**Benchtop plasma treatment robot in a sealed hood**

**Who and why**
- Laboratories that treat small parts with a cold plasma jet under argon need repeatable passes. By hand in a glove box, distance and speed vary.
- The product is a benchtop three-axis gantry robot under a clear purge hood.

**Volume and maker**
- 50 a year.
- We build glove boxes. This volume carries no moulds or casting tools, and our deburring drum takes pieces up to 300 mm long.

**Motion**
- Travel 200 mm across, 200 mm front to back, 80 mm vertical.
- 500 mm/s across and front to back, 250 mm/s vertical; 4 m/s² with full loads.
- 3 kg on the tool mount, 5 kg on the work table.
- Treated field at least 180 x 110 mm; work up to 75 mm high passes under the tool.
- Repeatability 0.1 mm.

**Gas**
- Argon, 25 l/min at most, from an 8 mm hose; exhaust by 16 mm hose.
- Hood pressure stays below 4 mbar, even with the outlet shut, and can be read by the user.

**Size and access**
- At most 650 wide x 550 deep x 900 mm high with valves in any position, without hoses and conduit.
- At most 55 kg, for two people to lift.
- Loading opening at least 300 x 300 mm, opened without tools.

**Safety**
- Opening the hood or pressing stop cuts motion and plasma. The tool must not fall when power or a drive part fails.

**Must fit**
- Plasma jet: 30 mm barrel, 0.3 kg, fed by a 26 mm steel conduit that bends to no less than three diameters.
- 230 V mains by IEC 60320 C14 inlet, 350 W.
- GX16 plugs for the hand pendant and the plasma generator's enable line.

**Design reasoning**

**What the numbers ask**

The drives must move the loads at 4 m/s². I estimate the head at 4.5 kg, so with a 3 kg tool it needs 7.5 x 4 = 30 N, plus about 10 N of cable and conduit drag. The table moves about 1.6 kg of its own and 5 kg of work: 6.6 x 4 = 26 N. The vertical axis lifts about 1 kg of slide and 3 kg of tool: 4 x (9.8 + 4) = 55 N.

The gas load is small. At 2.7 mbar the hood is pushed up with 270 Pa x 0.178 m² = 48 N, and it weighs over 170 N. Tightness matters more than strength, so every hole in the floor has to be blind or sealed.

**Moving the table, not the bridge**

A fixed table under a travelling bridge would treat a longer plate. But the bridge adds about 7 kg to the head and tool: 14.5 x 4 = 58 N, and 68 N with drag. The motor chosen below gives 60 N at speed. So the bridge stands still and carries X and Z, and the table runs in Y beneath it.

The table is 216 x 130 mm. With 200 mm of travel it sweeps 330 mm, inside a hood 356 mm deep. The jet stands 35 mm ahead of the hood's middle and reaches 200 mm of the table's width and all 130 mm of its length.

**Belts across, a screw upright**

At 500 mm/s a screw of 10 mm lead would turn at 3000 rpm, where a stepper has lost most of its torque. A 20-tooth pulley of 3 mm pitch moves 60 mm a turn, so 500 rpm is enough. A 57 mm stepper gives about 0.57 N m there: 0.57 / 0.00955 = 60 N, against 40 N on X and 26 N on Y. Standing still it holds 105 N.

On X and Y the 15 mm belt is open-ended and closed in a toothed clamp under the carriage or saddle. An idler in a fork is drawn outward by a screw to 70 N a strand. A push of more than about 70 N can slacken one strand, so the 105 N is a holding figure and no working load.

Z has a 12 mm ball screw of 10 mm lead at 1500 rpm. A 0.6 N m stepper has about 0.3 N m left there: 0.3 x 2π x 0.85 / 0.01 = 160 N. With the inertia of what turns, I estimate the need at 0.18 N m.

A motor in line with the screw would have to stand on the 26 mm brake and raise the head by as much, toward the conduit that hangs over it. The motor therefore stands behind the screw and drives it 1:1 by belt. The power-off brake sits on the screw itself, so once its current is cut it holds the slide even with a broken belt. It holds 0.4 N m; 4 kg on this lead asks for 39 x 0.01 / 2π = 0.06 N m.

**Guides and bridge**

Two 12 mm rails, 92 mm apart, carry the table. 5 kg placed 100 mm off centre loads them with a couple of 49 x 100 / 92 = 53 N. X has one 15 mm rail with two blocks against a milled shoulder. Z has one 12 mm rail with two blocks.

The posts are 36 x 100 mm tubes with 3 mm walls. Taken as free cantilevers 250 mm high, the pair gives about 0.01 mm sideways under 40 N. Dowels set posts and beam square to the Y rails. Polyurethane buffers stand 3 to 4 mm beyond each end of travel.

**A floor that holds gas**

The deck is a 520 x 380 x 10 mm aluminium plate, routed with its rail grooves and dowel holes in one set-up. Electrics live below it in air, cooled by a fan.

The Y motor is 57 mm across, but only 27 mm are free under the Y cover. Above the deck it would raise the table and everything over it. It hangs below on an O-ring, with a shaft seal. Its screws and those of the posts have sealing washers; cables pass through glands.

**Hood, door and their squeeze**

The hood is 12 mm cast acrylic, routed and cemented, 520 x 380 x 570 mm. It stands on a 4.5 mm sponge seal that weight and four toggle latches press to 3 mm.

The door's sponge needs about 780 N for the same squeeze. Four corner clamps would leave spans of up to 392 mm. Eight knobs cut them to 211 mm at most, and an edge's sag, which goes with the fourth power of the span, to about a twelfth. Nuts 3 mm thick on the studs stop the door, so overtightening cannot crush the seal. The lowest middle stud stands 15 mm off centre, and the door fits one way only.

The hood holds 99 l, so 25 l/min fills it once in about four minutes. A relief valve under the deck opens at 2.5 mbar and loses about 0.2 mbar at full flow. A capsule gauge on the roof shows -10 to +15 mbar.

**Getting power and plasma to a moving head**

The head's motor, brake and switch leads run up the right post, through the beam and along a drag chain to the head. The stiff conduit goes its own way: in high on the left wall, over the beam and down to the jet. Its free 560 mm compares with about 530 mm needed at the farthest corner. It is parted in a gland, where its bare leads are potted, so gas cannot leak along the cores.

A 24 V, 350 W supply feeds three drivers on 4 A fuses and a controller on a 2 A fuse: at most 14 x 24 = 336 W. The stop button and a magnetic door switch lie in both channels of a safety relay. It cuts the drivers, and with them the brake's current and the plasma enable.

**How fifty a year are made**

Most structural pieces are 6061, milled, routed or laser-cut. Most covers are laser-cut 5052. The base is 1.5 mm steel, laser-cut, folded and powder coated; its long pieces do not fit the drum, so their edges are brushed. The deck, the beam, the tray and the long Y and beam covers, 352 to 520 mm, need the same; the model does not break their edges yet. Round acrylic fittings are turned.

Posts and beam are 6063 extrusions, because screw ports and chambers then need no milling. Their dies are dedicated tools, which is this choice's drawback at fifty a year; the buyer must still be asked whether the volume carries them. At 20 m of post and 23 m of beam a year, bars will lie in stock.

Motors, guides, ball screw, brake, valves, gauge, latches, chain and all electrics but the controller board are bought.

**Building and opening it**

The electrics tray is wired first, then the deck goes on with posts and Y motor. Y is built on the deck, X in the beam, and the head on the bench. The base sides stay off until the harness gland is tight. The hood comes last, then the conduit is potted. Later, the right side gives access to the wiring once its skirt is off; the left one also needs the relief valve unscrewed. To lift the hood, the jet is first unclamped through the door, since its conduit stays with the hood.

**Check against the brief**

- Travel: met, 200 x 200 x 80 mm.
- Speed, acceleration and payloads: met by calculation; moving masses are estimates.
- Treated field: met, 200 x 130 mm for 180 x 110. A 200 mm long plate cannot be treated from end to end: it would sweep 400 mm, and the hood is 356 mm deep inside. At the door end the raised jet still stands over the table's rear edge.
- Work height: met, 88 mm for 75.
- Repeatability: to be tested. A microstep is 60 / 3200 = 0.019 mm, but the axes run without encoders and a lost step goes unseen until homing. The controller must therefore check each axis at its home switch after every job; the give of belts and motors under drag is to be worked out.
- Hood pressure: met by calculation, about 2.7 mbar of the 4 allowed; the relief valve's hose adds up to 0.1 mbar a metre, so 10 m make 3.7; readable on the gauge. Leak rate to be tested.
- Gas connections: met, with an 8 mm barb at the inlet and 16 mm barbs at the relief valve and the roof outlet. The outlet's barb is a hose tail screwed into the vent valve: a bare G1/2 thread would hold no hose and let up to 25 l/min of argon into the room.
- Size: met, 577 x 483 x 815 mm over gland, knobs and open valve levers, within 650 x 550 x 900.
- Mass: estimated at 45 to 50 kg of the 55 allowed, to be weighed.
- Opening: met, 348 x 340 mm for 300 x 300, without tools. Eight knobs at about ten turns each make loading slow.
- Stop and door: met in the circuit; to be tested.
- Falling tool: met when power fails. Missed if the Z belt breaks in motion: the brake is then open and no sensor reports the break, so the tool can sink until stop is pressed. Before release the screw needs a rotation sensor of its own, so that the controller drops the brake when the screw no longer follows the steps sent to the motor; this is to be tested by parting the belt at full speed with 3 kg. The model still lacks this sensor. To be worked out are its place, as the screw ends inside the brake and the motor's lead crosses 12 mm above it; a core for its signal, as neither the chain cable nor the harness in the post has one free; and how far the tool sinks before the brake grips.
- Jet, C14 inlet and plugs: met, with a 30 mm clamp bore and two GX16 sockets.
- Conduit: reach met by calculation, as the 530 mm counts bends of three diameters. Its slack of 30 mm and its bends are to be tested at all corners.
- 350 W at the mains: not shown. With 336 W drawn at 24 V the supply would have to be 96% efficient, so the real draw must be worked out.
- Beyond the brief: the slots in the Y and head covers are open, so dust reaches the guides, whose blocks have only wipers. If the buyer's parts shed dust, the slots need brush strips, which are not in the model.

design.py (build123d, millimetres) builds the pieces and their assembly, and ends with product, the parts list, where each made piece names the folder of its shop programs. Its other words: bodies: what moves as one, the first standing still; joins: how the copies of a body hold; joints: a tree, each at 0 in the pose drawn; loops: pins that close a linkage; couples: gears, screws, belts and cables; cables: drawn only; order: each copy with the way it comes from, and how far; show: about six seconds of the product at work; beside: lies by the product; carries: the load of its use; yearly: how many are made in a year; spec: the ratings, loads, sizes and flows of such a product; drives: what moves each axis; tools: tool points with their payload. Part 1 of 4:

FILE: design.py
"""Benchtop three-axis gantry robot under an acrylic purge hood. The rear faces -y, the door +y."""
import math
from dataclasses import dataclass, replace
from functools import cache

from build123d import *


UP, DOWN, RIGHT, LEFT, AHEAD, BACK = (0, 0, 1), (0, 0, -1), (1, 0, 0), (-1, 0, 0), (0, 1, 0), (0, -1, 0)
CUT, BOTH, HALF_TURN = Mode.SUBTRACT, (1, -1), Rot(0, 0, 180)
PITCH = {3: 0.5, 4: 0.7, 5: 0.8, 6: 1.0, 8: 1.25}
CLEARANCE = {3: 3.4, 4: 4.5, 5: 5.5, 6: 6.6, 8: 9.0}
PRESS, SLIP = 0.02, 0.02  # by which a seat is under size to press, and over size to slip
EDGE_BREAK = 0.3  # on both faces, round the deck and round the base's sheets and their vents
COUNTERBORE, DOWEL_DEPTH = {3: 6.0, 4: 7.5, 5: 9.5}, 7
G_QUARTER, G_HALF = (13.16, 1.337), (20.96, 1.814)  # ISO 228 pipe threads: major diameter, pitch
GAUGE_THREAD, CONDUIT_THREAD = (14, 1.5), (36, 1.5)


def facing(way, point=(0, 0, 0)):
    return Location(Plane(point, z_dir=way))


def frame(origin, x, z):
    return Location(Plane(origin, x_dir=x, z_dir=z))


def grid(xs, ys, zs):
    return [(x, y, z) for x in xs for y in ys for z in zs]


def pair(half, middle=0):
    return middle - half, middle + half


@dataclass(frozen=True, eq=False)
class Screws:
    """Like screws of one joint. Each seat lies under a head with z outward; grip is what is clamped, sink the counterbore's depth."""
    kind: str
    m: int
    length: int
    grip: float
    seats: tuple
    sink: float

    def on(self, *places):
        return replace(self, seats=tuple(place * seat for place in places for seat in self.seats))


def screws(kind, m, length, grip, way, points, sink=0):
    """points lie on the outer face of the clamped piece."""
    return Screws(kind, m, length, grip, tuple(facing(way, p) * Pos(0, 0, -sink) for p in points), sink)


# ---------------------------------------------------------------- sizes: hood
HOOD_W, HOOD_D, HOOD_H, WALL = 520, 380, 570, 12
DECK_TOP, DECK_T = 127, 10
DECK_UNDER = DECK_TOP - DECK_T
SEAL_T, SEAL_SHUT = 4.5, 3  # closed-cell EPDM sponge, squeezed by a third: 50 kPa
HOOD_FOOT = DECK_TOP + SEAL_SHUT
HOOD_TOP = HOOD_FOOT + HOOD_H
# A wall's frame: x across, y up from the floor, z out of its outer face.
REAR, FRONT = frame((0, -HOOD_D / 2, 0), RIGHT, BACK), frame((0, HOOD_D / 2, 0), LEFT, AHEAD)
LEFT_SIDE, RIGHT_SIDE = frame((-HOOD_W / 2, 0, 0), BACK, LEFT), frame((HOOD_W / 2, 0, 0), AHEAD, RIGHT)
ROOF = Pos(0, 0, HOOD_TOP)
DOOR_W, DOOR_H, DOOR_Z, DOOR_GAP = 430, 420, 367, 3
OPENING_W, OPENING_H, GASKET_W = 348, 340, 11
STUD_PITCH, KEY_SHIFT, KEY_SINK = (196, 193), 15, 5
KEY_STUD = (KEY_SHIFT, DOOR_Z - STUD_PITCH[1])  # off the middle, so that the door goes on one way only, and sunk clear of the table
STUDS = [(STUD_PITCH[0] * i, DOOR_Z + STUD_PITCH[1] * j) for i in (-1, 0, 1) for j in (-1, 0, 1) if i or j > 0] + [KEY_STUD]
BONDED_WASHER, KNOB_WASHER, DOOR_SEAT = 1, 1.6, 18  # 2 N m on a knob presses the door with 8 MPa
DOOR_STUDS = screws("Button", 6, 40, WALL + BONDED_WASHER, DOWN, [(*at, -WALL - BONDED_WASHER) for at in STUDS[:-1]])
DOOR_KEY_STUD = screws("Button", 6, 35, WALL - KEY_SINK + BONDED_WASHER, DOWN, [(*KEY_STUD, KEY_SINK - WALL - BONDED_WASHER)])
GAS_VALVE_Z, GAS_VALVE_STEM = (186, 390, 646), 22
VENT_Y, GAUGE_Y, BOSS_H, BOSS_SPIGOT = -50, 50, 15, 30
NIPPLE_HEX, NIPPLE_THREAD, VENT_L, GAUGE_D, GAUGE_RISE = 7, 12, 46, 66, 48
ENTRY_Z, ENTRY_SPIGOT, FLANGE_D, FLANGE_T, CONDUIT_D, CONDUIT_PITCH = 643, 48, 76, 22, 26, 9
ENTRY, GLAND_L, GLAND_BORE, GLAND_SEAL_D, GLAND_SEAL = LEFT_SIDE * Pos(0, ENTRY_Z), 52, CONDUIT_D + 0.2, 31, (41, 57)
BARRIER = (8, 32)  # the conduit is parted here in its gland, and the bare leads are potted
LATCH_X = 228
LATCHES = [Pos(x, HOOD_FOOT) for x in pair(LATCH_X)]
LATCH_SCREWS = screws("Button", 4, 10, 2, UP, grid([0], (27, 43), [2]))
SLEEVE_D, SLEEVE_L = 6, 11.8  # flanged sleeve nuts take the latches' screws from inside
KEEPER_SCREWS = screws("Button", 4, 8, 1.5, UP, grid(pair(6), [-26], [1.5]))
CONDUIT_INSIDE = [(-240, 0, ENTRY_Z), (-165, -22, 618), (-92, -57, 598), (-39, -83, 599)]
CONDUIT_OUTSIDE = [(-318, 0, ENTRY_Z), (-351, -1, 636), (-377, -10, 604), (-388, -38, 528), (-399, -73, 430), (-420, -105, 341), (-462, -143, 245), (-496, -193, 152), (-487, -236, 90), (-439, -259, 57),
                   (-375, -260, 38), (-304, -234, 23), (-255, -178, 15), (-255, -60, 14), (-355, 52, 14), (-470, 76, 14), (-575, 42, 14), (-650, -28, 14), (-678, -95, 14), (-672, -150, 14)]
CONDUIT_WAY, CONDUIT_TAIL, LOOSE_FITTING = (0.9, -0.4, -0.1), (0.3, -1, 0), (-544, -116, 0)

# ---------------------------------------------------------------- sizes: base
FOOT_H, BASE_W, SHEET = 20, 400, 1.5
PAN_FLOOR = FOOT_H + SHEET
PAN_LIP, SIDE_LIP, SIDE_TAB, SIDE_FOOT, SIDE_L, SIDE_TOP = 20, 18, 104, 16, 330, 109
FEET = grid(pair(160), pair(166), [FOOT_H])
SKIRT_Z, SKIRT_X, CORNER_W, CORNER_D = 75, 258, 54, 20
CORNERS = [wall * Pos(x, HOOD_FOOT) for wall in (REAR, FRONT) for x in pair(LATCH_X)]
CORNER_LOW = SKIRT_Z + SHEET - HOOD_FOOT
CORNER_SCREWS = screws("Cap", 4, 30, 24.5, BACK, grid(pair(19), [CORNER_LOW], [-CORNER_D / 2]), sink=16)
SKIRT_SCREW = screws("Button", 4, 8, SHEET, BACK, [(0, CORNER_LOW - SHEET, -CORNER_D / 2)])
SIDES = [Location(), HALF_TURN]
SIDE_TOP_SCREWS = screws("Button", 4, 6, SHEET, DOWN, grid([(BASE_W + SIDE_LIP) / 2], (-40, 0, 40), [DECK_UNDER - SHEET]))
LIP_SCREWS = screws("Button", 4, 6, SHEET, DOWN, grid(pair(187), pair(177), [DECK_UNDER - SHEET]))
SIDE_FOOT_SCREWS = screws("Hex", 4, 8, SHEET, DOWN, grid([190.5], (-95, 0, 95), [FOOT_H]))  # a spanner reaches them on the bench
PANEL_Z, INLET_X, SOCKET_X, FAN_X = 56, -93, 29, 91
PENDANT_PINS, TOOL_PINS = 4, 2  # neither round plug fits the other's socket
FAN, FAN_T, FAN_BOLTS = 60, 15, 50
INLET_SCREWS = screws("Countersunk", 3, 10, 3 + SHEET, UP, grid(pair(20), [0], [3]))  # IEC 60320 C14, screw flange
FAN_SCREWS = screws("Button", 4, 25, 1.6 + SHEET + FAN_T, UP, grid(pair(FAN_BOLTS / 2), pair(FAN_BOLTS / 2), [1.6]))
INLET, FAN_AT, SOCKETS = REAR * Pos(INLET_X, PANEL_Z), REAR * Pos(FAN_X, PANEL_Z), [REAR * Pos(x, PANEL_Z) for x in pair(SOCKET_X)]
STOP, START, ROCKER, DOOR_SWITCH = (FRONT * Pos(x, z) for x, z in ((-150, 72), (-100, 72), (150, 72), (-58, 98)))
REED_GAP, REED_L, SHELF, SHELF_T, MAGNET_D, MAGNET_L = 3, 60, 14, 2, 6, 12  # the switch makes within 10; its nuts set the gap
REED, REED_HOLE = frame((0, DOOR_Z - DOOR_H / 2 - REED_GAP - DOOR_SWITCH.position.Z, 13.5), RIGHT, AHEAD), Pos(0, -22)
MAGNET = facing(AHEAD, (-DOOR_SWITCH.position.X, DOOR_Z - DOOR_H / 2, DOOR_GAP + WALL / 2))
DOOR_SWITCH_SCREWS = screws("Button", 4, 8, SHELF_T, UP, grid(pair(16), [0], [SHELF_T]))
TRAY_W, TRAY_D, TRAY_T, STANDOFF = 356, 300, 3, 10
TRAY, TRAY_FEET = Pos(0, 0, PAN_FLOOR + STANDOFF), grid((-168, 168, 30), pair(120), [-STANDOFF])
TRAY_SCREWS = screws("Hex", 4, 8, SHEET, DOWN, [(x, y, z - SHEET) for x, y, z in TRAY_FEET[:4]])
SUPPLY, FILTER, FUSES, RELAY, BOARD, TRAY_STRIP = Pos(-117, 10), Pos(-130, -122), Pos(-66, -126), Pos(0, -97), Pos(-2, 15, 7), Pos(112, -142)
DRIVERS = [Pos(115, y) for y in (-95, -9, 77)]
SUPPLY_SCREWS = screws("Button", 4, 6, TRAY_T, DOWN, grid(pair(25), pair(75), [-TRAY_T]))
EAR_SCREWS = screws("Button", 3, 6, 2, UP, grid(pair(26), [0], [2]))
RELAY_SCREWS = screws("Button", 3, 6, 2, UP, grid(pair(40), [0], [2]))
DRIVER_SCREWS = screws("Button", 4, 10, 4, UP, grid(pair(56), [0], [4]))
FUSE_PITCH, FUSES_H, RELAY_H, STRIP_H = 10, 20, 45, 14
BOARD_W, BOARD_D, BOARD_T = 96, 130, 1.6
BOARD_SCREWS = screws("Button", 3, 6, BOARD_T, UP, grid(pair(43), (-60, 0, 60), [BOARD_T]))
PORTS = {"supply": (-8, -58), "fan": (-28, -58), "brake": (10, -58), "tool": (27, -58), "x step": (42, -44), "z step": (42, -16), "y step": (42, 16), "start": (42, 44),
         "pendant": (-42, -44), "homes": (-42, -16), "y home": (-42, 16), "stop": (-42, 44)}
PAN_STUDS, SIDE_STUD = [Pos(x, -166, FOOT_H) for x in (-128, -70)], frame((BASE_W / 2, 0, 90), BACK, LEFT)  # earth studs
EARTH_STUDS = PAN_STUDS + [side * SIDE_STUD for side in SIDES]
DECK_LUG, LUG_T = frame((-70, -140, DECK_UNDER), RIGHT, DOWN), 1.6
DECK_EARTH_SCREW = screws("Button", 4, 6, LUG_T, UP, [(0, 0, LUG_T)]).on(DECK_LUG)

# ---------------------------------------------------------------- sizes: what the axes share
# An axis' frame: x along the travel from its middle, y across, z up from the rail's seat.
MOTOR, MOTOR_BOLTS, PILOT, MOTOR_WALL, MOTOR_FLANGE = 57, 47.14, 38.1, 10, 5  # NEMA 23
SHAFT, Z_SHAFT, SHAFT_FLAT = 8, 6.35, 0.5
MOTOR_L, Z_MOTOR_L = 51, 45
MOTOR_SCREWS = screws("Cap", 4, 12, 4.8, UP, grid(pair(MOTOR_BOLTS / 2), pair(MOTOR_BOLTS / 2), [0]), sink=5.2)
TEETH, BELT_PITCH, PULLEY_D, BELT_BACK, TOOTH_H, BELT_W, BELT_Z = 20, 3, 18.34, 1.3, 1.2, 15, 9.5  # HTD 3M
BELT_IN, BELT_OUT = PULLEY_D / 2, PULLEY_D / 2 + BELT_BACK
BRIDGE_Z, RAIL_GROOVE = 19.5, 1  # a carriage's underside over the belt; the depth of the groove that lines a rail up
CLAMP_L, CLAMP_TEETH, CLAMP_BACK, CLAMP_KEY, CLAMP_TOP = 42, 12, 1, 24, 25
CLAMP_GRIP, CLAMP_PLATE_T = CLAMP_TEETH * BELT_PITCH + 1, 4
CLAMP_HOLES = [(x, -3.5) for x in pair(17.5)]
PINCH_SCREWS = screws("Button", 3, 12, CLAMP_PLATE_T + BELT_BACK, BACK, grid(pair(6), [-BELT_OUT - CLAMP_PLATE_T], [20]))  # at 0.5 N m they pinch the belt with 450 N
FORK_NOSE, FORK_THROAT, FORK_BACK, FORK_W, FORK_LEG, FORK_GAP, IDLER_TO_WALL = 6, 12, 17, 16, 4, 19, 22.5
MGN12 = dict(w=12, h=8, pitch=25, block_w=27, block_l=34.7, under=3, top=13, bolts=(15, 20), apart=18)
MGN15 = dict(w=15, h=10, pitch=40, block_w=32, block_l=42, under=4, top=16, bolts=(20, 25), apart=23)
BUFFER_D, BUFFER_L, SHORT_BUFFER_L, BUFFER_THREAD, OVERTRAVEL = 15, 30, 10, 7.1, 4  # 1 J at full speed presses a buffer in by 6, with 450 N; the 0.4 J of Z a short one by 2
SWITCH_Y, FLAG_X, FLAG_LEAD = -22, 28, 5
SWITCH_SCREWS = screws("Button", 3, 8, 3, UP, grid(pair(9), [0], [3]))
FLAG_SCREWS = screws("Button", 3, 6, 1, DOWN, grid(pair(3.5), [7], [BRIDGE_Z - 1]))
FLAG = Pos(FLAG_X, SWITCH_Y)


def set_screw(shaft):
    """On the flat, set with thread locker like all screws on what moves."""
    return facing(RIGHT, (shaft / 2 - SHAFT_FLAT + 5, 0, -3.3))


def rail_screws(guide, count):
    return screws("Cap", 3, guide["h"], guide["h"] - 4.5, UP, [((k - (count - 1) / 2) * guide["pitch"], 0, guide["h"]) for k in range(count)], sink=4.5)


def block_holes(guide):
    return grid(pair(guide["bolts"][0] / 2), pair(guide["bolts"][1] / 2), [guide["top"]])


def block_screws(guide, length, face):
    grip = length - 3
    return screws("Cap", 3, length, grip, UP, [(x + at, y, face) for at in pair(guide["apart"]) for x, y, _ in block_holes(guide)], sink=face - guide["top"] - grip)


def clamp_screws(face):
    return screws("Countersunk", 3, 12, face - BRIDGE_Z, UP, [(x, y, face) for x, y in CLAMP_HOLES])


def tension_screw(wall):
    """Draws the fork against the belt, to 70 N a strand, of which the rated 60 N leave 13; a thin nut locks it on the wall."""
    return screws("Cap", 4, 14, 3.8, RIGHT, [(IDLER_TO_WALL + wall, 0, BELT_Z)], sink=wall - 3.8)


# ---------------------------------------------------------------- sizes: Y, the table
Y_AXIS, Y_TRAVEL, TABLE_Y = frame((0, 0, DECK_TOP), BACK, UP), 200, 30
SADDLE = Y_AXIS * Pos(-TABLE_Y, 0)
Y_RAIL_L, Y_RAILS, Y_RAIL_SCREWS = 290, [Pos(0, y, -RAIL_GROOVE) for y in pair(46)], rail_screws(MGN12, 11)
Y_END, Y_END_T, Y_COVER_W, Y_COVER_Z, Y_COVER_T = 168, 8, 134, 27, 3
Y_CENTRES, RING_BORE, RING_CORD = 294, 42, 2
Y_IDLER, Y_MOTOR = Pos(Y_END - IDLER_TO_WALL, 0), Pos(Y_END - IDLER_TO_WALL - Y_CENTRES, 0)
Y_SWITCH = Pos(Y_TRAVEL / 2 + FLAG_X + FLAG_LEAD, SWITCH_Y)
Y_BUFFER = facing(LEFT, (Y_END, 45, 18))
Y_END_SCREWS = screws("Cap", 3, 20, 15, UP, grid([Y_END + Y_END_T / 2], pair(38), [Y_COVER_Z]), sink=12)
Y_GUARD_SCREWS = screws("Countersunk", 3, 8, Y_COVER_T, AHEAD, grid(pair(Y_END + Y_END_T / 2 - 0.5), [Y_COVER_W / 2], (7, 20)))
Y_COVER_SCREWS = screws("Countersunk", 3, 8, Y_COVER_T, UP, grid([Y_END + Y_END_T / 2 - 0.5], pair(51), [Y_COVER_Z + Y_COVER_T]))
SADDLE_L, SADDLE_TOP, TABLE_W, TABLE_L, TABLE_T, RISER_W, RISER_LOW, RISER_TOP = 70, 25.5, 216, 130, 6, 40, 7, 47
RISERS = [side * Pos(0, (TABLE_W - RISER_W) / 2) for side in SIDES]
SADDLE_SCREWS, Y_CLAMP_SCREWS = block_screws(MGN12, 10, SADDLE_TOP + RAIL_GROOVE).on(*Y_RAILS), clamp_screws(SADDLE_TOP)
RISER_SCREWS = screws("Cap", 5, 16, 8.5, UP, grid(pair(27.5), [0], [SADDLE_TOP + 8.5]))
TABLE_SCREWS = screws("Countersunk", 5, 16, TABLE_T, UP, grid(pair(57), [0], [RISER_TOP + TABLE_T]))
TABLE_DOWEL, TABLE_GRID = Pos(57, 12, RISER_TOP), 40
Y_GLAND, POST_GLAND, GLAND_BEND = (-28, -157), (214, -110), 26
HARNESS_Z = DECK_UNDER - GLAND_BEND
RELIEF = frame((-232, 70, DECK_UNDER), RIGHT, DOWN)  # its inlet opens into the hood, its hose barb below the skirt
DECK_SEAMS = (168, 184)

# ---------------------------------------------------------------- sizes: X, the bridge
POST_X, POST_W, POST_D, POST_Y, POST_WALL = 214, 36, 100, -102, 3
BEAM_LOW, BEAM_TOP, COVER_T, BEAM_FLOOR = 328, 408, 4, 4
BEAM_END, BRIDGE_TOP, POST_H = POST_X + POST_W / 2, BEAM_TOP + COVER_T, BEAM_LOW - DECK_TOP
BEAM_REAR, BEAM_FRONT = pair(POST_D / 2, POST_Y)
CHEEK_T, CHEEK_BEVEL, END_COVER_X, TOP_COVER_FRONT, FRONT_COVER_Z, FRONT_COVER_T = 12, 4, 207, -56, (343, 397), 3
POST_PORTS, PORT_THREAD = [(x, y) for x in pair(8) for y in pair(36)], 16
POSTS = [Pos(POST_X, POST_Y, DECK_TOP), Pos(-POST_X, POST_Y, BEAM_LOW) * Rot(0, 180, 0)]
POST_AXES = [Pos(x, POST_Y) for x in pair(POST_X)]
POST_PINS = [(10, y) for y in pair(27)]  # dowels set the bridge square to the Y rails
DECK_DOWELS = [facing(DOWN, (s * (POST_X + x), POST_Y + y, DECK_TOP)) for s in BOTH for x, y in POST_PINS]
BEAM_DOWELS = [Pos(s * (POST_X + x), POST_Y + y, BEAM_LOW) for s in BOTH for x, y in POST_PINS[:1]]
POST_FOOT_SCREWS = screws("Cap", 5, 25, DECK_T + BONDED_WASHER, DOWN, [(x, y, DECK_UNDER - BONDED_WASHER) for x, y in POST_PORTS]).on(*POST_AXES)
POST_TOP_SCREWS = screws("Cap", 5, 16, BEAM_FLOOR, UP, [(x, y, BEAM_LOW + BEAM_FLOOR) for x, y in POST_PORTS]).on(*POST_AXES)
WEB_Y, X_BELT_Z = -81, 379
X_AXIS, X_TRAVEL, HEAD_X = frame((0, WEB_Y, X_BELT_Z), RIGHT, AHEAD), 200, -11
CARRIAGE = X_AXIS * Pos(HEAD_X, 0)
X_RAIL_L, X_RAIL_Y, X_RAIL_SCREWS, X_CENTRES = 310, 29, rail_screws(MGN15, 8), 396
X_RAIL, WEB_HOLE = Pos(0, X_RAIL_Y), (175, -18)
X_IDLER, X_MOTOR = Pos(BEAM_END - IDLER_TO_WALL, 0), Pos(BEAM_END - IDLER_TO_WALL - X_CENTRES, 0)
X_SWITCH = Pos(X_TRAVEL / 2 + FLAG_X + FLAG_LEAD, SWITCH_Y)
CARRIAGE_L, CARRIAGE_TOP, WING_TOP, WING_T, WINGS = 90, 26, 35, 8, (-23.5, 41.5)
X_STOPS = [X_AXIS * X_RAIL * side * Pos((X_TRAVEL + CARRIAGE_L) / 2 + OVERTRAVEL + BUFFER_L, 0) for side in SIDES]
X_BUFFER, STOP_SCREWS = facing(LEFT, (0, 0, 18.5)), screws("Cap", 4, 12, 6, UP, grid((13, 21.5), [0], [6]))
CARRIAGE_SCREWS, X_CLAMP_SCREWS = block_screws(MGN15, 8, CARRIAGE_TOP).on(X_RAIL), clamp_screws(CARRIAGE_TOP)
WING_SCREWS = screws("Cap", 4, 12, 3.5, UP, grid(pair(17), WINGS[:1], [WING_TOP + 8]) + grid(pair(23), WINGS[1:], [WING_TOP + 8]), sink=4.5)
WING_DOWELS = [Pos(40, y, WING_TOP) for y in WINGS]
CHEEK_ROWS = pair(70, POST_H / 2)
CHEEK_SCREWS = {s: screws("Countersunk", 5, 20, CHEEK_T, (s, 0, 0), grid([s * (BEAM_END + CHEEK_T)], pair(36, POST_Y), [DECK_TOP + z for z in CHEEK_ROWS])) for s in BOTH}
WEB_SCREWS = {s: screws("Countersunk", 5, 20, CHEEK_T, (s, 0, 0), grid([s * (BEAM_END + CHEEK_T)], [WEB_Y - MOTOR_WALL / 2], (342, 395))) for s in BOTH}
END_COVER_SCREWS = {s: screws("Countersunk", 4, 12, COVER_T, UP, grid([s * 237.5], (-131, -65), [BRIDGE_TOP])) for s in BOTH}
FRONT_COVER_SCREWS = {s: screws("Button", 3, 8, FRONT_COVER_T, AHEAD, grid([s * 235.5], [BEAM_FRONT + FRONT_COVER_T], (352, 388))) for s in BOTH}
TOP_COVER_SCREWS = screws("Countersunk", 3, 10, COVER_T, UP, grid((-125, 0, 110), [BEAM_REAR + 4.5], [BRIDGE_TOP]))

# ---------------------------------------------------------------- sizes: Z, the head
HEAD = Pos(HEAD_X, 0)
HEAD_W, HEAD_SIDE, HEAD_REAR, HEAD_FRONT, HEAD_TOP, CAP_T, BOX_LOW = 122, 10, -103, 6, 528, 6, 438
HEAD_IN, CAP_Z = HEAD_W / 2 - HEAD_SIDE, HEAD_TOP - CAP_T
HEAD_BACK, BACK_T, HEAD_LOW, HEAD_FOOT_T = WEB_Y + WING_TOP, 8, 274, 6  # the underside is level with the raised jet, 88 over the table
Z_SEAT = HEAD_BACK + BACK_T
WINDOW_W, WINDOW_Z, WINDOW_HOLE = 80, (453, 515), (34, 508)
Z_AXIS, Z_TRAVEL, Z_OVERTRAVEL, LEAD = frame((0, Z_SEAT, 366), UP, AHEAD), 80, 3, 10
SLIDE = HEAD * Z_AXIS * Pos(Z_TRAVEL / 2, 0)
Z_RAIL_L, Z_RAIL, Z_RAIL_SCREWS = 165, Pos(0, -36, -RAIL_GROOVE), rail_screws(MGN12, 6)
SCREW_RISE, Z_CENTRES, MOTOR_PLATE_Z, BEARING_Z, BEARING_TOP, RETAINER_T, RETAINER_GAP, BELT_TAKE_UP = 22, 51, 461, 414, 428, 3, 0.3, 1.5
BLOCK_Z = (411, BEARING_TOP - RETAINER_GAP)  # the retainer bears on the outer rings, not on the block
FOOT_BUFFER, TOP_BUFFER = (facing(way, (Z_RAIL.position.Y, Z_SEAT + 15.5, z)) for way, z in ((UP, HEAD_LOW), (DOWN, MOTOR_PLATE_Z)))
SLIDE_ENDS = [z + s * (SHORT_BUFFER_L + Z_OVERTRAVEL + Z_TRAVEL / 2) - Z_AXIS.position.Z for s, z in zip(BOTH, (HEAD_LOW, MOTOR_PLATE_Z))]
SCREW_Y = Z_SEAT + SCREW_RISE
BALL_SCREW = Pos(0, SCREW_Y)
Z_MOTOR, Z_PULLEY = frame((0, SCREW_Y - Z_CENTRES, MOTOR_PLATE_Z), AHEAD, DOWN), frame((0, SCREW_Y, MOTOR_PLATE_Z), RIGHT, DOWN)
NUT_SLOT = 5  # the Z motor's nuts slide in slots under the plate, so that its belt is tensioned from above
Z_MOTOR_SCREWS = screws("Cap", 4, 14, MOTOR_FLANGE + MOTOR_WALL - NUT_SLOT, DOWN, grid(pair(MOTOR_BOLTS / 2), pair(MOTOR_BOLTS / 2), [-MOTOR_WALL - MOTOR_FLANGE]))
BRAKE, PLATE_HOLE = Pos(0, SCREW_Y, MOTOR_PLATE_Z + MOTOR_WALL), (44, -69)
NUT_X, NUT_L, NUT_D, NUT_FLANGE, ARM_L, ARM_Y, ARM_TOP = -33, 30, 24, 10, 26, 17.5, 48
NUT = frame((NUT_X + ARM_L / 2, 0, SCREW_RISE), AHEAD, RIGHT)
NUT_SCREWS = screws("Button", 4, 16, NUT_FLANGE, UP, [Vector(16, 0, NUT_FLANGE).rotate(Axis.Z, a) for a in (45, 135, 225, 315)])  # DIN 69051 flange
Z_FLAG, Z_SWITCH = Pos(NUT_X, 36) * HALF_TURN, Pos(Z_TRAVEL / 2 + NUT_X + FLAG_LEAD, 36)
SLIDE_T = 7
SLIDE_SCREWS = block_screws(MGN12, 10, MGN12["top"] + SLIDE_T).on(Z_RAIL)
BLOCK_SCREWS = screws("Cap", 4, 12, 3.5, BACK, grid(pair(15.5), [HEAD_BACK], [sum(BLOCK_Z) / 2]), sink=4.5)
BLOCK_DOWELS = [facing(BACK, (x, Z_SEAT, sum(BLOCK_Z) / 2)) for x in pair(7)]
RETAINER_SCREWS = screws("Cap", 3, 8, RETAINER_T + RETAINER_GAP, UP, grid(pair(16), [0], [BEARING_TOP + RETAINER_T]))
BRAKE_SCREWS = screws("Cap", 3, 8, 3, UP, grid(pair(23), [0], [3]))
HEAD_FOOT_SCREWS = screws("Countersunk", 4, 12, HEAD_FOOT_T, DOWN, grid(pair(55.5), (-28, -4), [HEAD_LOW - HEAD_FOOT_T]))
BACK_SCREWS = {s: screws("Countersunk", 4, 16, HEAD_SIDE, (s, 0, 0), grid([s * HEAD_W / 2], [HEAD_BACK + BACK_T / 2], (292, 356, 420))) for s in BOTH}
PLATE_SCREWS = {s: screws("Countersunk", 4, 16, HEAD_SIDE, (s, 0, 0), grid([s * HEAD_W / 2], (-80, -22), [MOTOR_PLATE_Z + MOTOR_WALL / 2])) for s in BOTH}
CAP_SCREWS = screws("Countersunk", 4, 12, CAP_T, UP, grid(pair(55.5), (-96, -67, -56, -26, -13), [HEAD_TOP]))
BOX_SCREWS = screws("Button", 3, 6, SHEET, DOWN, grid(pair(55.5), (-88, -58), [BOX_LOW]))
FACE_SCREWS = screws("Button", 3, 8, 2, AHEAD, grid(pair(55.5), [HEAD_FRONT + 2], (295, 400, 505)))
TOOL_PLATE_T = 6
TOOL_FACE = Pos(NUT_X, 0, ARM_TOP + TOOL_PLATE_T)
TOOL_PLATE_SCREWS = screws("Countersunk", 4, 12, TOOL_PLATE_T, UP, grid(pair(8.5), pair(ARM_Y), [0]))
TOOL_D, TOOL_OUT, TOOL_TIP, TOOL_ENTRY, INLET_TILT, INLET_L = 30, 19, 105, 40, 45, 26
TOOL_INLET = Pos(0, 0, TOOL_ENTRY) * Rot(INLET_TILT, 0, 0) * Pos(0, 0, INLET_L)
ARM_DOWELS, TOOL_DOWELS = [Pos(0, y, -TOOL_PLATE_T) for y in pair(ARM_Y)], [Pos(0, y) for y in pair(30)]
HOLDER_SCREWS = screws("Cap", 4, 16, 10, UP, grid(pair(13), pair(30), [10]))
TOOL_CAP_SCREWS = screws("Cap", 4, 16, 9, UP, grid([0], pair(20.5), [TOOL_OUT + 20]), sink=11.5)
TOOL_BORE = frame((0, 0, TOOL_OUT), UP, RIGHT)
TOOL = TOOL_FACE * TOOL_BORE
BEAM_STRIP, HEAD_STRIP = Pos(120, -118, BEAM_LOW + BEAM_FLOOR), Pos(38, -32, MOTOR_PLATE_Z + MOTOR_WALL) * Rot(0, 0, 90)

# ---------------------------------------------------------------- sizes: drag chain
LINKS, LINK_PITCH, LINK_W, LINK_H, LINK_TURN, LYING, CHAIN_X, CHAIN_Y = 21, 25, 40, 20, 30, 11, 126, -137
LINK_PLAY = 6
FIRST_LIFTED = 8  # the links before it lie on the cover over the whole travel
CHAIN_END_L, BRACKET_W, BRACKET_Y, BRACKET_T = 24, 48, (-152, -88), 3


def link_headings(lying=LYING):
    return [min(max(k + 1 - lying, 0) * LINK_TURN, 180) for k in range(LINKS)]


PINS = [Vector(CHAIN_X, CHAIN_Y, BRIDGE_TOP + LINK_H / 2)]
for heading in link_headings():
    PINS.append(PINS[-1] + Vector(-LINK_PITCH, 0, 0).rotate(Axis.Y, heading))
FIXED_END, MOVING_END = Pos(PINS[0]), Pos(PINS[-1])
FIXED_END_SCREWS = screws("Button", 3, 6, 2.5, UP, grid([18], pair(10), [2.5 - LINK_H / 2]))
MOVING_END_SCREWS = screws("Button", 3, 8, 5, DOWN, grid([18], pair(10), [HEAD_TOP - PINS[-1].Z - 5]))
BRACKET_SCREWS = screws("Button", 4, 8, BRACKET_T, UP, grid(pair(12), [-97], [HEAD_TOP + BRACKET_T]))


# ---------------------------------------------------------------- features
def prism(outline, zs, r=0, on=Location(), mode=Mode.ADD):
    plane = Plane(on)
    with BuildSketch(plane.offset(min(zs))) as section:
        Polygon(*outline, align=None)
        if r:
            fillet(section.vertices(), r)
    extrude(section.sketch, abs(zs[1] - zs[0]), dir=plane.z_dir, mode=mode)


def block(xs, ys, zs, r=0, on=Location(), mode=Mode.ADD):
    prism([(xs[0], ys[0]), (xs[1], ys[0]), (xs[1], ys[1]), (xs[0], ys[1])], zs, r, on, mode)


def rod(d, zs, *places, mode=Mode.ADD):
    with Locations(*[place * Pos(0, 0, sum(zs) / 2) for place in places or [Location()]]):
        Cylinder(d / 2, abs(zs[1] - zs[0]), mode=mode)


def bore(d, zs, *places):
    rod(d, zs, *places, mode=CUT)


def hexagon(flats, zs, on=Location(), mode=Mode.ADD):
    r = flats / math.sqrt(3)
    prism([(r * math.cos(k * math.pi / 3), r * math.sin(k * math.pi / 3)) for k in range(6)], zs, 0, on, mode)


def turned(profile, on=Location(), mode=Mode.ADD):
    """profile: (diameter, z) round the section."""
    with BuildSketch(Plane(on * Location(Plane.XZ))) as section:
        Polygon(*[(d / 2, z) for d, z in profile], align=None)
    revolve(section.sketch, on.z_axis, mode=mode)


def lead_in(d, *mouths, size=0.5):
    with Locations(*[mouth * Pos(0, 0, -size / 2) for mouth in mouths]):
        Cone(d / 2, d / 2 + size, size, mode=CUT)


def folded(middle, t, zs, on=Location()):
    """Sheet bent along its middle line, with an inner radius of one thickness."""
    plane = Plane(on)
    with BuildSketch(plane.offset(zs[0])) as section:
        with BuildLine():
            FilletPolyline(*middle, radius=1.5 * t)
        trace(line_width=t)
    extrude(section.sketch, zs[1] - zs[0], dir=plane.z_dir)


def break_edges(sheet, size):
    """Chamfers a sheet's cut rim on both faces; with a size of 0 it stays as the laser leaves it."""
    if size:
        across = set(sheet.edges().filter_by(lambda edge: abs(edge.length - SHEET) < 0.001))
        rim = sheet.faces().filter_by(lambda face: not across.isdisjoint(face.edges()))
        chamfer([edge for edge in rim.edges() if edge not in across], size)


def clear(*joints):
    for s in joints:
        bore(CLEARANCE[s.m], (-s.grip, 0), *s.seats)
        if s.sink:
            bore(COUNTERBORE[s.m], (0, s.sink), *s.seats)
        if s.kind == "Countersunk":
            lead_in(CLEARANCE[s.m], *s.seats, size=(2.24 * s.m - CLEARANCE[s.m]) / 2)


def blind_thread(m, depth, *mouths):
    bore(m, (-depth, 0), *mouths)
    bore(m - PITCH[m], (-depth - 1.6 * PITCH[m], 0), *mouths)


def tap(*joints, through=0):
    for s in joints:
        mouths = [seat * Pos(0, 0, -s.grip) for seat in s.seats]
        if through:
            bore(s.m, (-through, 0), *mouths)
        else:
            blind_thread(s.m, s.length - s.grip + 1.6 * PITCH[s.m], *mouths)


def reamed(d, depth, *mouths):
    """Blind, with the drilled hole going on under the reamer."""
    bore(d, (-depth, 0), *mouths)
    bore(round(d) - 0.2, (-depth - 1, 0), *mouths)


def dowel_seat(d, *joints):
    """A dowel's place lies in the joint's face, with z out of the piece that it is pressed into."""
    reamed(d - PRESS, DOWEL_DEPTH, *joints)
    lead_in(d - PRESS, *joints, size=0.3)


def rail_groove(guide, length, at):
    block(pair(length / 2 + 6), pair(guide["w"] / 2 + 0.025), (0, RAIL_GROOVE), 5.5, at, CUT)


def motor_seat(at):
    bore(PILOT, (-MOTOR_WALL, 0), at)  # NEMA 23 pilot, 0.05 of play
    clear(MOTOR_SCREWS.on(at))


def fork_pocket(at):
    block((-FORK_NOSE - 10, IDLER_TO_WALL + 5), pair(FORK_W / 2 + 0.15), (-FORK_LEG, 0), 5.5, at, CUT)


ALONG_X, ALONG_Y = Location(Plane.YZ), Location(Plane.XZ)  # sections in (y, z) toward +x, and in (x, z) toward -y


# ---------------------------------------------------------------- pieces: base
def make_base_pan(edge_break=EDGE_BREAK):
    y, low, top = (HOOD_D - SHEET) / 2, FOOT_H + SHEET / 2, DECK_UNDER - SHEET / 2
    lip, panel = HOOD_D / 2 - PAN_LIP, (-SHEET, 0)
    with BuildPart() as p:
        folded([(-lip, top), (-y, top), (-y, low), (y, low), (y, top), (lip, top)], SHEET, pair(BASE_W / 2), ALONG_X)
        block(pair(MOTOR / 2 + 2), pair(MOTOR / 2 + 2), (-DECK_T - SHEET, -DECK_T), 2, Y_AXIS * Y_MOTOR, CUT)
        bore(9, (0, SHEET), *[Pos(s.position.X, s.position.Y, FOOT_H) for s in LIP_SCREWS.seats])  # for the driver
        bore(FAN - 4, panel, FAN_AT)
        break_edges(p.part, edge_break)
        block(pair(13.8), pair(10), panel, 2, INLET, CUT)
        clear(INLET_SCREWS.on(INLET), FAN_SCREWS.on(FAN_AT), SIDE_FOOT_SCREWS.on(*SIDES), LIP_SCREWS, TRAY_SCREWS.on(TRAY))
        bore(16.3, panel, *SOCKETS, START)
        bore(22.4, panel, STOP)
        block(pair(17.1), pair(7.4), panel, 0, ROCKER, CUT)
        bore(5.4, panel, *[DOOR_SWITCH * Pos(s.position.X, 0) for s in DOOR_SWITCH_SCREWS.seats])
        bore(8, panel, DOOR_SWITCH * REED_HOLE)
        bore(CLEARANCE[8], (0, SHEET), *map(Pos, FEET))
        bore(4, (0, SHEET), *PAN_STUDS)
    return p.part


def make_base_side(edge_break=EDGE_BREAK):
    x, low, top = (BASE_W - SHEET) / 2, PAN_FLOOR + SHEET / 2, DECK_UNDER - SHEET / 2
    wall = pair(SHEET / 2, x)
    with BuildPart() as p:
        folded([(BASE_W / 2 - SIDE_FOOT, low), (x, low), (x, top), (BASE_W / 2 + SIDE_LIP, top)], SHEET, pair(SIDE_L / 2), ALONG_Y)
        for s in BOTH:  # it comes off outward, under the posts' screws and between the corner blocks
            block(pair(2 * SIDE_LIP, x), (s * SIDE_TAB / 2, s * SIDE_L / 2), (SIDE_TOP, DECK_UNDER), mode=CUT)
        block(pair(HOOD_D / 2 - CORNER_D - 1), (PAN_FLOOR + 4, SIDE_TOP), wall, 0, ALONG_X)
        block(pair(HOOD_D / 2 - SHEET - 0.5), (PAN_FLOOR + 4, SKIRT_Z), wall, 0, ALONG_X)
        block(pair(13, POST_GLAND[1]), (HARNESS_Z - 13, DECK_UNDER), wall, 5, ALONG_X, CUT)  # round the harness gland
        with BuildSketch(Plane.YZ.offset(wall[0])):  # air inlets
            with Locations((0, 50)), GridLocations(12, 1, 21, 1):
                SlotOverall(32, 4, rotation=90)
        extrude(amount=SHEET, mode=CUT)
        break_edges(p.part, edge_break)
        clear(SIDE_TOP_SCREWS)
        bore(4, (0, SHEET), SIDE_STUD)
        bore(5.4, (-2 * SHEET, -SHEET), *SIDE_FOOT_SCREWS.seats)
    return p.part


def make_skirt(edge_break=EDGE_BREAK):
    x, low = SKIRT_X - SHEET / 2, SKIRT_Z + SHEET / 2
    with BuildPart() as p:
        folded([(BASE_W / 2 + 0.5, low), (x, low), (x, DECK_UNDER - 0.5)], SHEET, pair(HOOD_D / 2), ALONG_Y)
        break_edges(p.part, edge_break)
        clear(SKIRT_SCREW.on(*CORNERS))
        bore(24, (0, DECK_UNDER), HALF_TURN * RELIEF)  # for the exhaust hose
    return p.part


def make_corner_block():
    with BuildPart() as p:
        block(pair(CORNER_W / 2), (CORNER_LOW, DECK_UNDER - HOOD_FOOT), (-CORNER_D, 0))
        clear(CORNER_SCREWS)
        tap(KEEPER_SCREWS, SKIRT_SCREW)
    return p.part


def make_tray():
    with BuildPart() as p:
        block(pair(TRAY_W / 2), pair(TRAY_D / 2), (-TRAY_T, 0), 5)
        clear(SUPPLY_SCREWS.on(SUPPLY))
        tap(EAR_SCREWS.on(FILTER, FUSES, TRAY_STRIP), RELAY_SCREWS.on(RELAY), through=TRAY_T)
        bore(7.1, (0, STANDOFF), *map(Pos, TRAY_FEET))
        bore(5.4, (-20, 0), *DRIVER_SCREWS.on(*DRIVERS).seats)
        bore(4.2, (-20, 0), *BOARD_SCREWS.on(BOARD).seats)
    return p.part


def make_switch_bracket():
    with BuildPart() as p:
        folded([(-8, SHELF_T / 2), (SHELF - SHELF_T / 2, SHELF_T / 2), (SHELF - SHELF_T / 2, 30)], SHELF_T, pair(22), ALONG_X)
        block(pair(22), (-10, 25), (-SHELF, 8), 5, ALONG_Y, Mode.INTERSECT)
        bore(12.4, (-REED_L, 0), REED)
        clear(DOOR_SWITCH_SCREWS)
    return p.part


def make_controller():
    with BuildPart() as p:
        block(pair(BOARD_W / 2), pair(BOARD_D / 2), (0, BOARD_T))
        bore(3.2, (-BOARD_T, 0), *BOARD_SCREWS.seats)
    return p.part


def make_deck():
    motor_face, groove = Y_AXIS * Y_MOTOR * facing(DOWN, (0, 0, -DECK_T)), RING_BORE + 2.7 * RING_CORD
    with BuildPart() as p:
        block(pair(HOOD_W / 2), pair(HOOD_D / 2), (DECK_UNDER, DECK_TOP), 2)
        for x in DECK_SEAMS:
            for s in BOTH:
                block(pair(0.9, s * x), pair(HOOD_D / 2 - WALL - 2), (DECK_TOP - 0.4, DECK_TOP), 0.85, mode=CUT)
        motor_seat(Y_AXIS * Y_MOTOR)
        lead_in(PILOT, motor_face)
        turned([(RING_BORE, 0), (groove, 0), (groove, -0.75 * RING_CORD), (RING_BORE, -0.75 * RING_CORD)], motor_face, CUT)
        fork_pocket(Y_AXIS * Y_IDLER)
        for at in Y_RAILS:
            rail_groove(MGN12, Y_RAIL_L, Y_AXIS * at)
        reamed(5 + SLIP, 5.5, *[Pos(at.position) for at in DECK_DOWELS])
        tap(Y_RAIL_SCREWS.on(*Y_RAILS).on(Y_AXIS), Y_END_SCREWS.on(*SIDES).on(Y_AXIS), SWITCH_SCREWS.on(Y_AXIS * Y_SWITCH))  # blind, to hold the gas
        tap(SIDE_TOP_SCREWS.on(*SIDES), CORNER_SCREWS.on(*CORNERS), LIP_SCREWS, DECK_EARTH_SCREW)
        bore(G_HALF[0], (-DECK_T, 0), RELIEF)
        clear(POST_FOOT_SCREWS)
        bore(12, (DECK_UNDER, DECK_TOP), Pos(Y_GLAND))  # M12 x 1.5
        bore(16, (DECK_UNDER, DECK_TOP), Pos(POST_GLAND))  # M16 x 1.5
    return p.part


# ---------------------------------------------------------------- pieces: shared by the axes
def make_fork():
    with BuildPart() as p:
        block((-FORK_NOSE, FORK_BACK), pair(FORK_W / 2), (-FORK_LEG, FORK_GAP + FORK_LEG))
        block((-FORK_NOSE, FORK_THROAT), pair(FORK_W / 2), (0, FORK_GAP), mode=CUT)
        bore(5 - PRESS, (-FORK_LEG, FORK_GAP + FORK_LEG))
        lead_in(5 - PRESS, Pos(0, 0, FORK_GAP + FORK_LEG), size=0.3)
        bore(4, (FORK_THROAT, FORK_BACK), ALONG_X * Pos(0, BELT_Z))
    return p.part


SCREW_SPACER = (8.1, 12, 5)  # bore, outside, length


def make_ring(inside, outside, length):
    with BuildPart() as p:
        rod(outside, (0, length))
        bore(inside, (0, length))
    return p.part


def make_screw_spacer():
    return make_ring(*SCREW_SPACER)


def make_belt_clamp():
    """The belt's ends meet in its middle, with six teeth each."""
    low, root = BELT_Z - BELT_W / 2, TOOTH_H - BELT_IN
    with BuildPart() as p:
        block(pair(CLAMP_L / 2), (root, CLAMP_BACK), (low, BRIDGE_Z))
        block(pair(CLAMP_GRIP / 2), (-BELT_IN, root), (low, BRIDGE_Z))
        block(pair(CLAMP_KEY / 2), (-BELT_IN, CLAMP_BACK), (BRIDGE_Z, CLAMP_TOP))
        block(pair(CLAMP_KEY / 2), (-BELT_OUT, -BELT_IN), (CLAMP_TOP - 2, CLAMP_TOP))  # the plate rocks on this heel
        with BuildSketch(Plane.XZ.offset(BELT_IN)), Locations((0, BELT_Z)), GridLocations(BELT_PITCH, 1, CLAMP_TEETH, 1):  # HTD 3M tooth gaps
            SlotCenterToCenter(BELT_W, 1.9, rotation=90)
        extrude(amount=-TOOTH_H, mode=CUT)
        tap(Y_CLAMP_SCREWS)
        tap(PINCH_SCREWS, through=BELT_IN + CLAMP_BACK)
    return p.part


def make_clamp_plate():
    half = [(CLAMP_GRIP / 2, BELT_Z - BELT_W / 2), (CLAMP_GRIP / 2, BRIDGE_Z - 1.5), (CLAMP_KEY / 2 - 0.5, BRIDGE_Z - 1.5), (CLAMP_KEY / 2 - 0.5, CLAMP_TOP)]
    with BuildPart() as p:
        prism(half + [(-x, z) for x, z in reversed(half)], (BELT_OUT, BELT_OUT + CLAMP_PLATE_T), 1, ALONG_Y)
        clear(PINCH_SCREWS)
    return p.part


def make_flag():
    with BuildPart() as p:
        folded([(0, 7), (0, BRIDGE_Z - 0.5), (10.5, BRIDGE_Z - 0.5)], 1, pair(7), ALONG_X)
        clear(FLAG_SCREWS)
    return p.part


def clamp_window(top):
    block(pair(CLAMP_KEY / 2 + 0.1), (-18.5, 4.5), (BRIDGE_Z, top), 3.2, mode=CUT)


# ---------------------------------------------------------------- pieces: Y
def make_y_end_block():
    with BuildPart() as p:
        block((Y_END, Y_END + Y_END_T), pair(Y_COVER_W / 2 - Y_COVER_T), (0, Y_COVER_Z))
        clear(Y_END_SCREWS, tension_screw(Y_END_T).on(Y_IDLER))
        tap(Y_COVER_SCREWS, Y_GUARD_SCREWS.on(*SIDES))
        bore(4, (-Y_END_T, 0), Y_BUFFER)
    return p.part


def make_y_cover():
    with BuildPart() as p:
        block(pair(Y_END + Y_END_T), pair(Y_COVER_W / 2), (Y_COVER_Z, Y_COVER_Z + Y_COVER_T), 1)
        clear(Y_COVER_SCREWS.on(*SIDES))
    return p.part


def make_y_guard():
    depth = (-Y_COVER_W / 2, Y_COVER_T - Y_COVER_W / 2)
    with BuildPart() as p:
        block(pair(Y_END + Y_END_T), (0.3, Y_COVER_Z - 0.3), depth, 1, ALONG_Y)
        block(pair((Y_TRAVEL + SADDLE_L) / 2 + 14), (16, 2 * Y_COVER_Z), depth, 3, ALONG_Y, CUT)
        clear(Y_GUARD_SCREWS)
    return p.part


def make_saddle():
    with BuildPart() as p:
        block(pair(SADDLE_L / 2), pair(TABLE_W / 2), (17.5, SADDLE_TOP))
        block(pair(SADDLE_L / 2), pair(60), (MGN12["top"] - RAIL_GROOVE, SADDLE_TOP))
        block(pair(SADDLE_L / 2), pair(32), (0, BRIDGE_Z), mode=CUT)
        block(pair(10, SADDLE_L / 2), pair(FORK_W / 2 + 3), (BRIDGE_Z, SADDLE_TOP), 3.5, mode=CUT)  # clears the idler's fork over the buffer's stroke
        clamp_window(SADDLE_TOP)
        clear(SADDLE_SCREWS, Y_CLAMP_SCREWS)
        tap(FLAG_SCREWS.on(FLAG), RISER_SCREWS.on(*RISERS), through=13)
    return p.part


def make_riser():
    with BuildPart() as p:
        block(pair(TABLE_L / 2), pair(RISER_W / 2), (RISER_LOW, RISER_TOP), 1)
        block(pair(SADDLE_L / 2 + 0.1), pair(RISER_W / 2), (RISER_LOW, SADDLE_TOP), mode=CUT)
        block(pair(49), pair(15), (SADDLE_TOP + RISER_SCREWS.grip, RISER_TOP), 6, mode=CUT)
        clear(RISER_SCREWS)
        tap(TABLE_SCREWS)
        dowel_seat(5, TABLE_DOWEL)
    return p.part


def make_table():
    with BuildPart() as p:
        block(pair(TABLE_L / 2), pair(TABLE_W / 2), (RISER_TOP, RISER_TOP + TABLE_T), 1)
        with Locations((0, 0, RISER_TOP + TABLE_T)), GridLocations(TABLE_GRID, TABLE_GRID, 3, 5):
            Hole(2)  # M4, for fixtures
        clear(TABLE_SCREWS.on(*RISERS))
        bore(5 + SLIP, (0, TABLE_T), RISERS[0] * TABLE_DOWEL)
        with BuildSketch(Plane(RISERS[1] * TABLE_DOWEL)):  # the second dowel only clocks it
            SlotOverall(8, 5.1, rotation=83)
        extrude(amount=TABLE_T, mode=CUT)
    return p.part


# ---------------------------------------------------------------- pieces: X
def post_section():
    with BuildSketch() as section:
        RectangleRounded(POST_W, POST_D, 1)
        with BuildSketch(mode=CUT) as hollow:
            Rectangle(POST_W - 2 * POST_WALL, POST_D - 2 * POST_WALL)
            with Locations(*[(math.copysign(10, x), y) for x, y in POST_PORTS], *POST_PINS):
                Rectangle(13, 10, mode=CUT)
            fillet(hollow.vertices(), 2)
        with Locations(*POST_PORTS):
            Circle(2.1, mode=CUT)
        with Locations((-POST_W / 2, -44), (-POST_W / 2, 5), (-POST_W / 2, 20)):
            Rectangle(1.2, 2, mode=CUT)
    return section.sketch


def make_post():
    with BuildPart() as p:
        extrude(post_section(), POST_H)
        for ends in ((0, PORT_THREAD), (POST_H - PORT_THREAD, POST_H)):
            bore(5, ends, *map(Pos, POST_PORTS))
        bore(5, (0, POST_W / 2), *[ALONG_X * Pos(y, z) for y in pair(36) for z in CHEEK_ROWS])
        dowel_seat(5, *[facing(way, (*at, z)) for at in POST_PINS for way, z in ((DOWN, 0), (UP, POST_H))])
    return p.part


def beam_section(stock=0):
    """stock: left on the web's face and the rail's shoulder, to be milled."""
    floor, back, face, shoulder = BEAM_LOW + BEAM_FLOOR, WEB_Y - MOTOR_WALL, WEB_Y + stock, X_BELT_Z - X_RAIL_Y - MGN15["w"] / 2
    with BuildSketch() as section:
        Polygon((BEAM_REAR, BEAM_LOW), (BEAM_FRONT, BEAM_LOW), (BEAM_FRONT, floor), (WEB_Y + 2, floor), (WEB_Y + 2, shoulder + stock), (face, shoulder + stock), (face, BEAM_TOP), (back, BEAM_TOP),
                (back, floor), (BEAM_REAR + 4, floor), (BEAM_REAR + 4, BEAM_TOP - 14), (BEAM_REAR + 7.5, BEAM_TOP - 11), (BEAM_REAR + 7.5, BEAM_TOP), (BEAM_REAR, BEAM_TOP), align=None)
    return section.sketch

def make_beam():
    with BuildPart() as p:
        extrude(Plane.YZ * beam_section(), BEAM_END, both=True)
        motor_seat(X_AXIS * X_MOTOR)
        block(pair(13), (-MOTOR, 0), (-MOTOR_WALL, 0), 0, X_AXIS * X_MOTOR, CUT)  # the pulley comes down through here
        fork_pocket(X_AXIS * X_IDLER)
        tap(X_RAIL_SCREWS.on(X_AXIS * X_RAIL), SWITCH_SCREWS.on(X_AXIS * X_SWITCH), TOP_COVER_SCREWS, *WEB_SCREWS.values())
        tap(STOP_SCREWS.on(*X_STOPS))
        tap(EAR_SCREWS.on(BEAM_STRIP), through=BEAM_FLOOR)
        clear(POST_TOP_SCREWS)
        bore(5 + SLIP, (0, BEAM_FLOOR), *BEAM_DOWELS)
        bore(14, (BEAM_LOW, BEAM_LOW + BEAM_FLOOR), Pos(POST_GLAND))
        bore(8, (-MOTOR_WALL, 0), X_AXIS * Pos(WEB_HOLE))
    return p.part


def make_stop_block():
    with BuildPart() as p:
        block((0, 26), pair(6), (0, STOP_SCREWS.grip))
        block((0, 8), pair(6), (0, 25))
        clear(STOP_SCREWS)
        bore(4, (-8, 0), X_BUFFER)
    return p.part


def cheek_outline(s):
    inner, outer = s * BEAM_END, s * (BEAM_END + CHEEK_T)
    edge = outer - s * CHEEK_BEVEL
    return [(inner, BEAM_REAR), (edge, BEAM_REAR), (outer, BEAM_REAR + CHEEK_BEVEL), (outer, BEAM_FRONT - CHEEK_BEVEL), (edge, BEAM_FRONT), (inner, BEAM_FRONT)]


def cheek(s):
    with BuildPart() as p:
        prism(cheek_outline(s), (DECK_TOP + 0.5, BEAM_TOP))
        clear(CHEEK_SCREWS[s], WEB_SCREWS[s])
        tap(END_COVER_SCREWS[s], FRONT_COVER_SCREWS[s])
        if s > 0:
            clear(tension_screw(CHEEK_T).on(X_AXIS * X_IDLER))
    return p.part


def make_right_cheek():
    return cheek(1)


def make_left_cheek():
    return cheek(-1)


def end_cover(s):
    outer, front = BEAM_END + CHEEK_T, BEAM_FRONT + FRONT_COVER_T
    outline = [(END_COVER_X, BEAM_REAR), (outer - CHEEK_BEVEL, BEAM_REAR), (outer, BEAM_REAR + CHEEK_BEVEL), (outer, front - CHEEK_BEVEL), (outer - CHEEK_BEVEL, front), (END_COVER_X, front)]
    with BuildPart() as p:
        prism([(s * x, y) for x, y in outline], (BEAM_TOP, BRIDGE_TOP))
        clear(END_COVER_SCREWS[s])
    return p.part


def make_right_end_cover():
    return end_cover(1)


def make_left_end_cover():
    return end_cover(-1)


def make_top_cover():
    with BuildPart() as p:
        block(pair(END_COVER_X - 0.5), (BEAM_REAR, TOP_COVER_FRONT), (BEAM_TOP, BRIDGE_TOP))
        block(pair(END_COVER_X), pair(0.9, TOP_COVER_FRONT - 13), (BRIDGE_TOP - 0.4, BRIDGE_TOP), mode=CUT)
        block((CHAIN_X + CHAIN_END_L, CHAIN_X + CHAIN_END_L + 18), (-141, -103), (BEAM_TOP, BRIDGE_TOP), 3.5, mode=CUT)
        clear(TOP_COVER_SCREWS)
        tap(FIXED_END_SCREWS.on(FIXED_END), through=COVER_T)
    return p.part


def make_front_cover():
    with BuildPart() as p:
        block(pair(BEAM_END + CHEEK_T - CHEEK_BEVEL), FRONT_COVER_Z, (-BEAM_FRONT - FRONT_COVER_T, -BEAM_FRONT), 1, ALONG_Y)
        clear(*FRONT_COVER_SCREWS.values())
    return p.part


def make_carriage():
    along, low, high = pair(CARRIAGE_L / 2), WINGS[0] - WING_T / 2, WINGS[1] + WING_T / 2
    with BuildPart() as p:
        block(along, (low, high), (BRIDGE_Z, CARRIAGE_TOP))
        block(along, (X_RAIL_Y - MGN15["block_w"] / 2, high), (MGN15["top"], BRIDGE_Z))
        for y in WINGS:
            block(along, pair(WING_T / 2, y), (CARRIAGE_TOP, WING_TOP))
        bore(COUNTERBORE[3], (0, WING_TOP), *CARRIAGE_SCREWS.seats)  # on through the lower wing
        clamp_window(CARRIAGE_TOP)
        clear(CARRIAGE_SCREWS, X_CLAMP_SCREWS)
        tap(WING_SCREWS)
        tap(FLAG_SCREWS.on(FLAG), through=CARRIAGE_TOP - BRIDGE_Z)
        dowel_seat(4, *WING_DOWELS)
    return p.part


# ---------------------------------------------------------------- pieces: Z
ON_HEAD = HEAD.inverse()


def make_head_back():
    top, ear, ear_top = BOX_LOW + SHEET, Z_RAIL.position.Y + 8, Z_AXIS.position.Z + Z_RAIL_L / 2
    with BuildPart() as p:
        prism([(-HEAD_IN, HEAD_LOW), (HEAD_IN, HEAD_LOW), (HEAD_IN, top), (ear, top), (ear, ear_top), (-HEAD_IN, ear_top)], (-Z_SEAT, -HEAD_BACK), 0, ALONG_Y)
        fillet(p.edges().filter_by(Axis.Y).sort_by_distance((ear, HEAD_BACK, top))[0], 5.5)
        rail_groove(MGN12, Z_RAIL_L, Z_AXIS * Z_RAIL)
        tap(Z_RAIL_SCREWS.on(Z_AXIS * Z_RAIL), SWITCH_SCREWS.on(Z_AXIS * Z_SWITCH), through=BACK_T)
        clear(WING_SCREWS.on(X_AXIS), BLOCK_SCREWS)
        bore(4 + SLIP, (0, BACK_T), *[X_AXIS * at for at in WING_DOWELS], *BLOCK_DOWELS)
        tap(*BACK_SCREWS.values())
    return p.part


def make_right_head_side():
    rear, step, back = HEAD_REAR + SHEET, BOX_LOW + SHEET, HEAD_BACK - 2
    with BuildPart() as p:
        prism([(back, HEAD_LOW), (HEAD_FRONT, HEAD_LOW), (HEAD_FRONT, CAP_Z), (rear, CAP_Z), (rear, step), (back, step)], (HEAD_IN, HEAD_W / 2), 0, ALONG_X)
        corners = p.edges().filter_by(Axis.X).filter_by_position(Axis.Z, step - 1, step + 1).sort_by(Axis.Y)
        fillet([corners[0], corners[-1]], 3.5)
        block((-33, -7), (HEAD_LOW + 18, 445), (HEAD_IN, HEAD_IN + 6), 6, ALONG_X, CUT)
        block((-92, -7), (477, 507), (HEAD_IN, HEAD_IN + 6), 6, ALONG_X, CUT)
        clear(BACK_SCREWS[1], PLATE_SCREWS[1])
        tap(CAP_SCREWS, HEAD_FOOT_SCREWS, BOX_SCREWS, FACE_SCREWS)
    return p.part


def make_left_head_side():
    right = make_right_head_side()
    with BuildPart() as p:
        mirror(right, Plane.YZ)
    return p.part


def make_head_cap():
    with BuildPart() as p:
        block(pair(HEAD_W / 2), (HEAD_REAR, HEAD_FRONT + 2), (CAP_Z, HEAD_TOP), 2)
        clear(CAP_SCREWS)
        tap(BRACKET_SCREWS, through=CAP_T)
    return p.part


def make_head_foot():
    with BuildPart() as p:
        block(pair(HEAD_W / 2), (HEAD_BACK - 2, HEAD_FRONT), (HEAD_LOW - HEAD_FOOT_T, HEAD_LOW))
        bore(NUT_D + 3, (HEAD_LOW - 3.5, HEAD_LOW), BALL_SCREW)  # room for the nut, and a cup for its grease
        clear(HEAD_FOOT_SCREWS)
        bore(4, (-HEAD_FOOT_T, 0), FOOT_BUFFER)
    return p.part
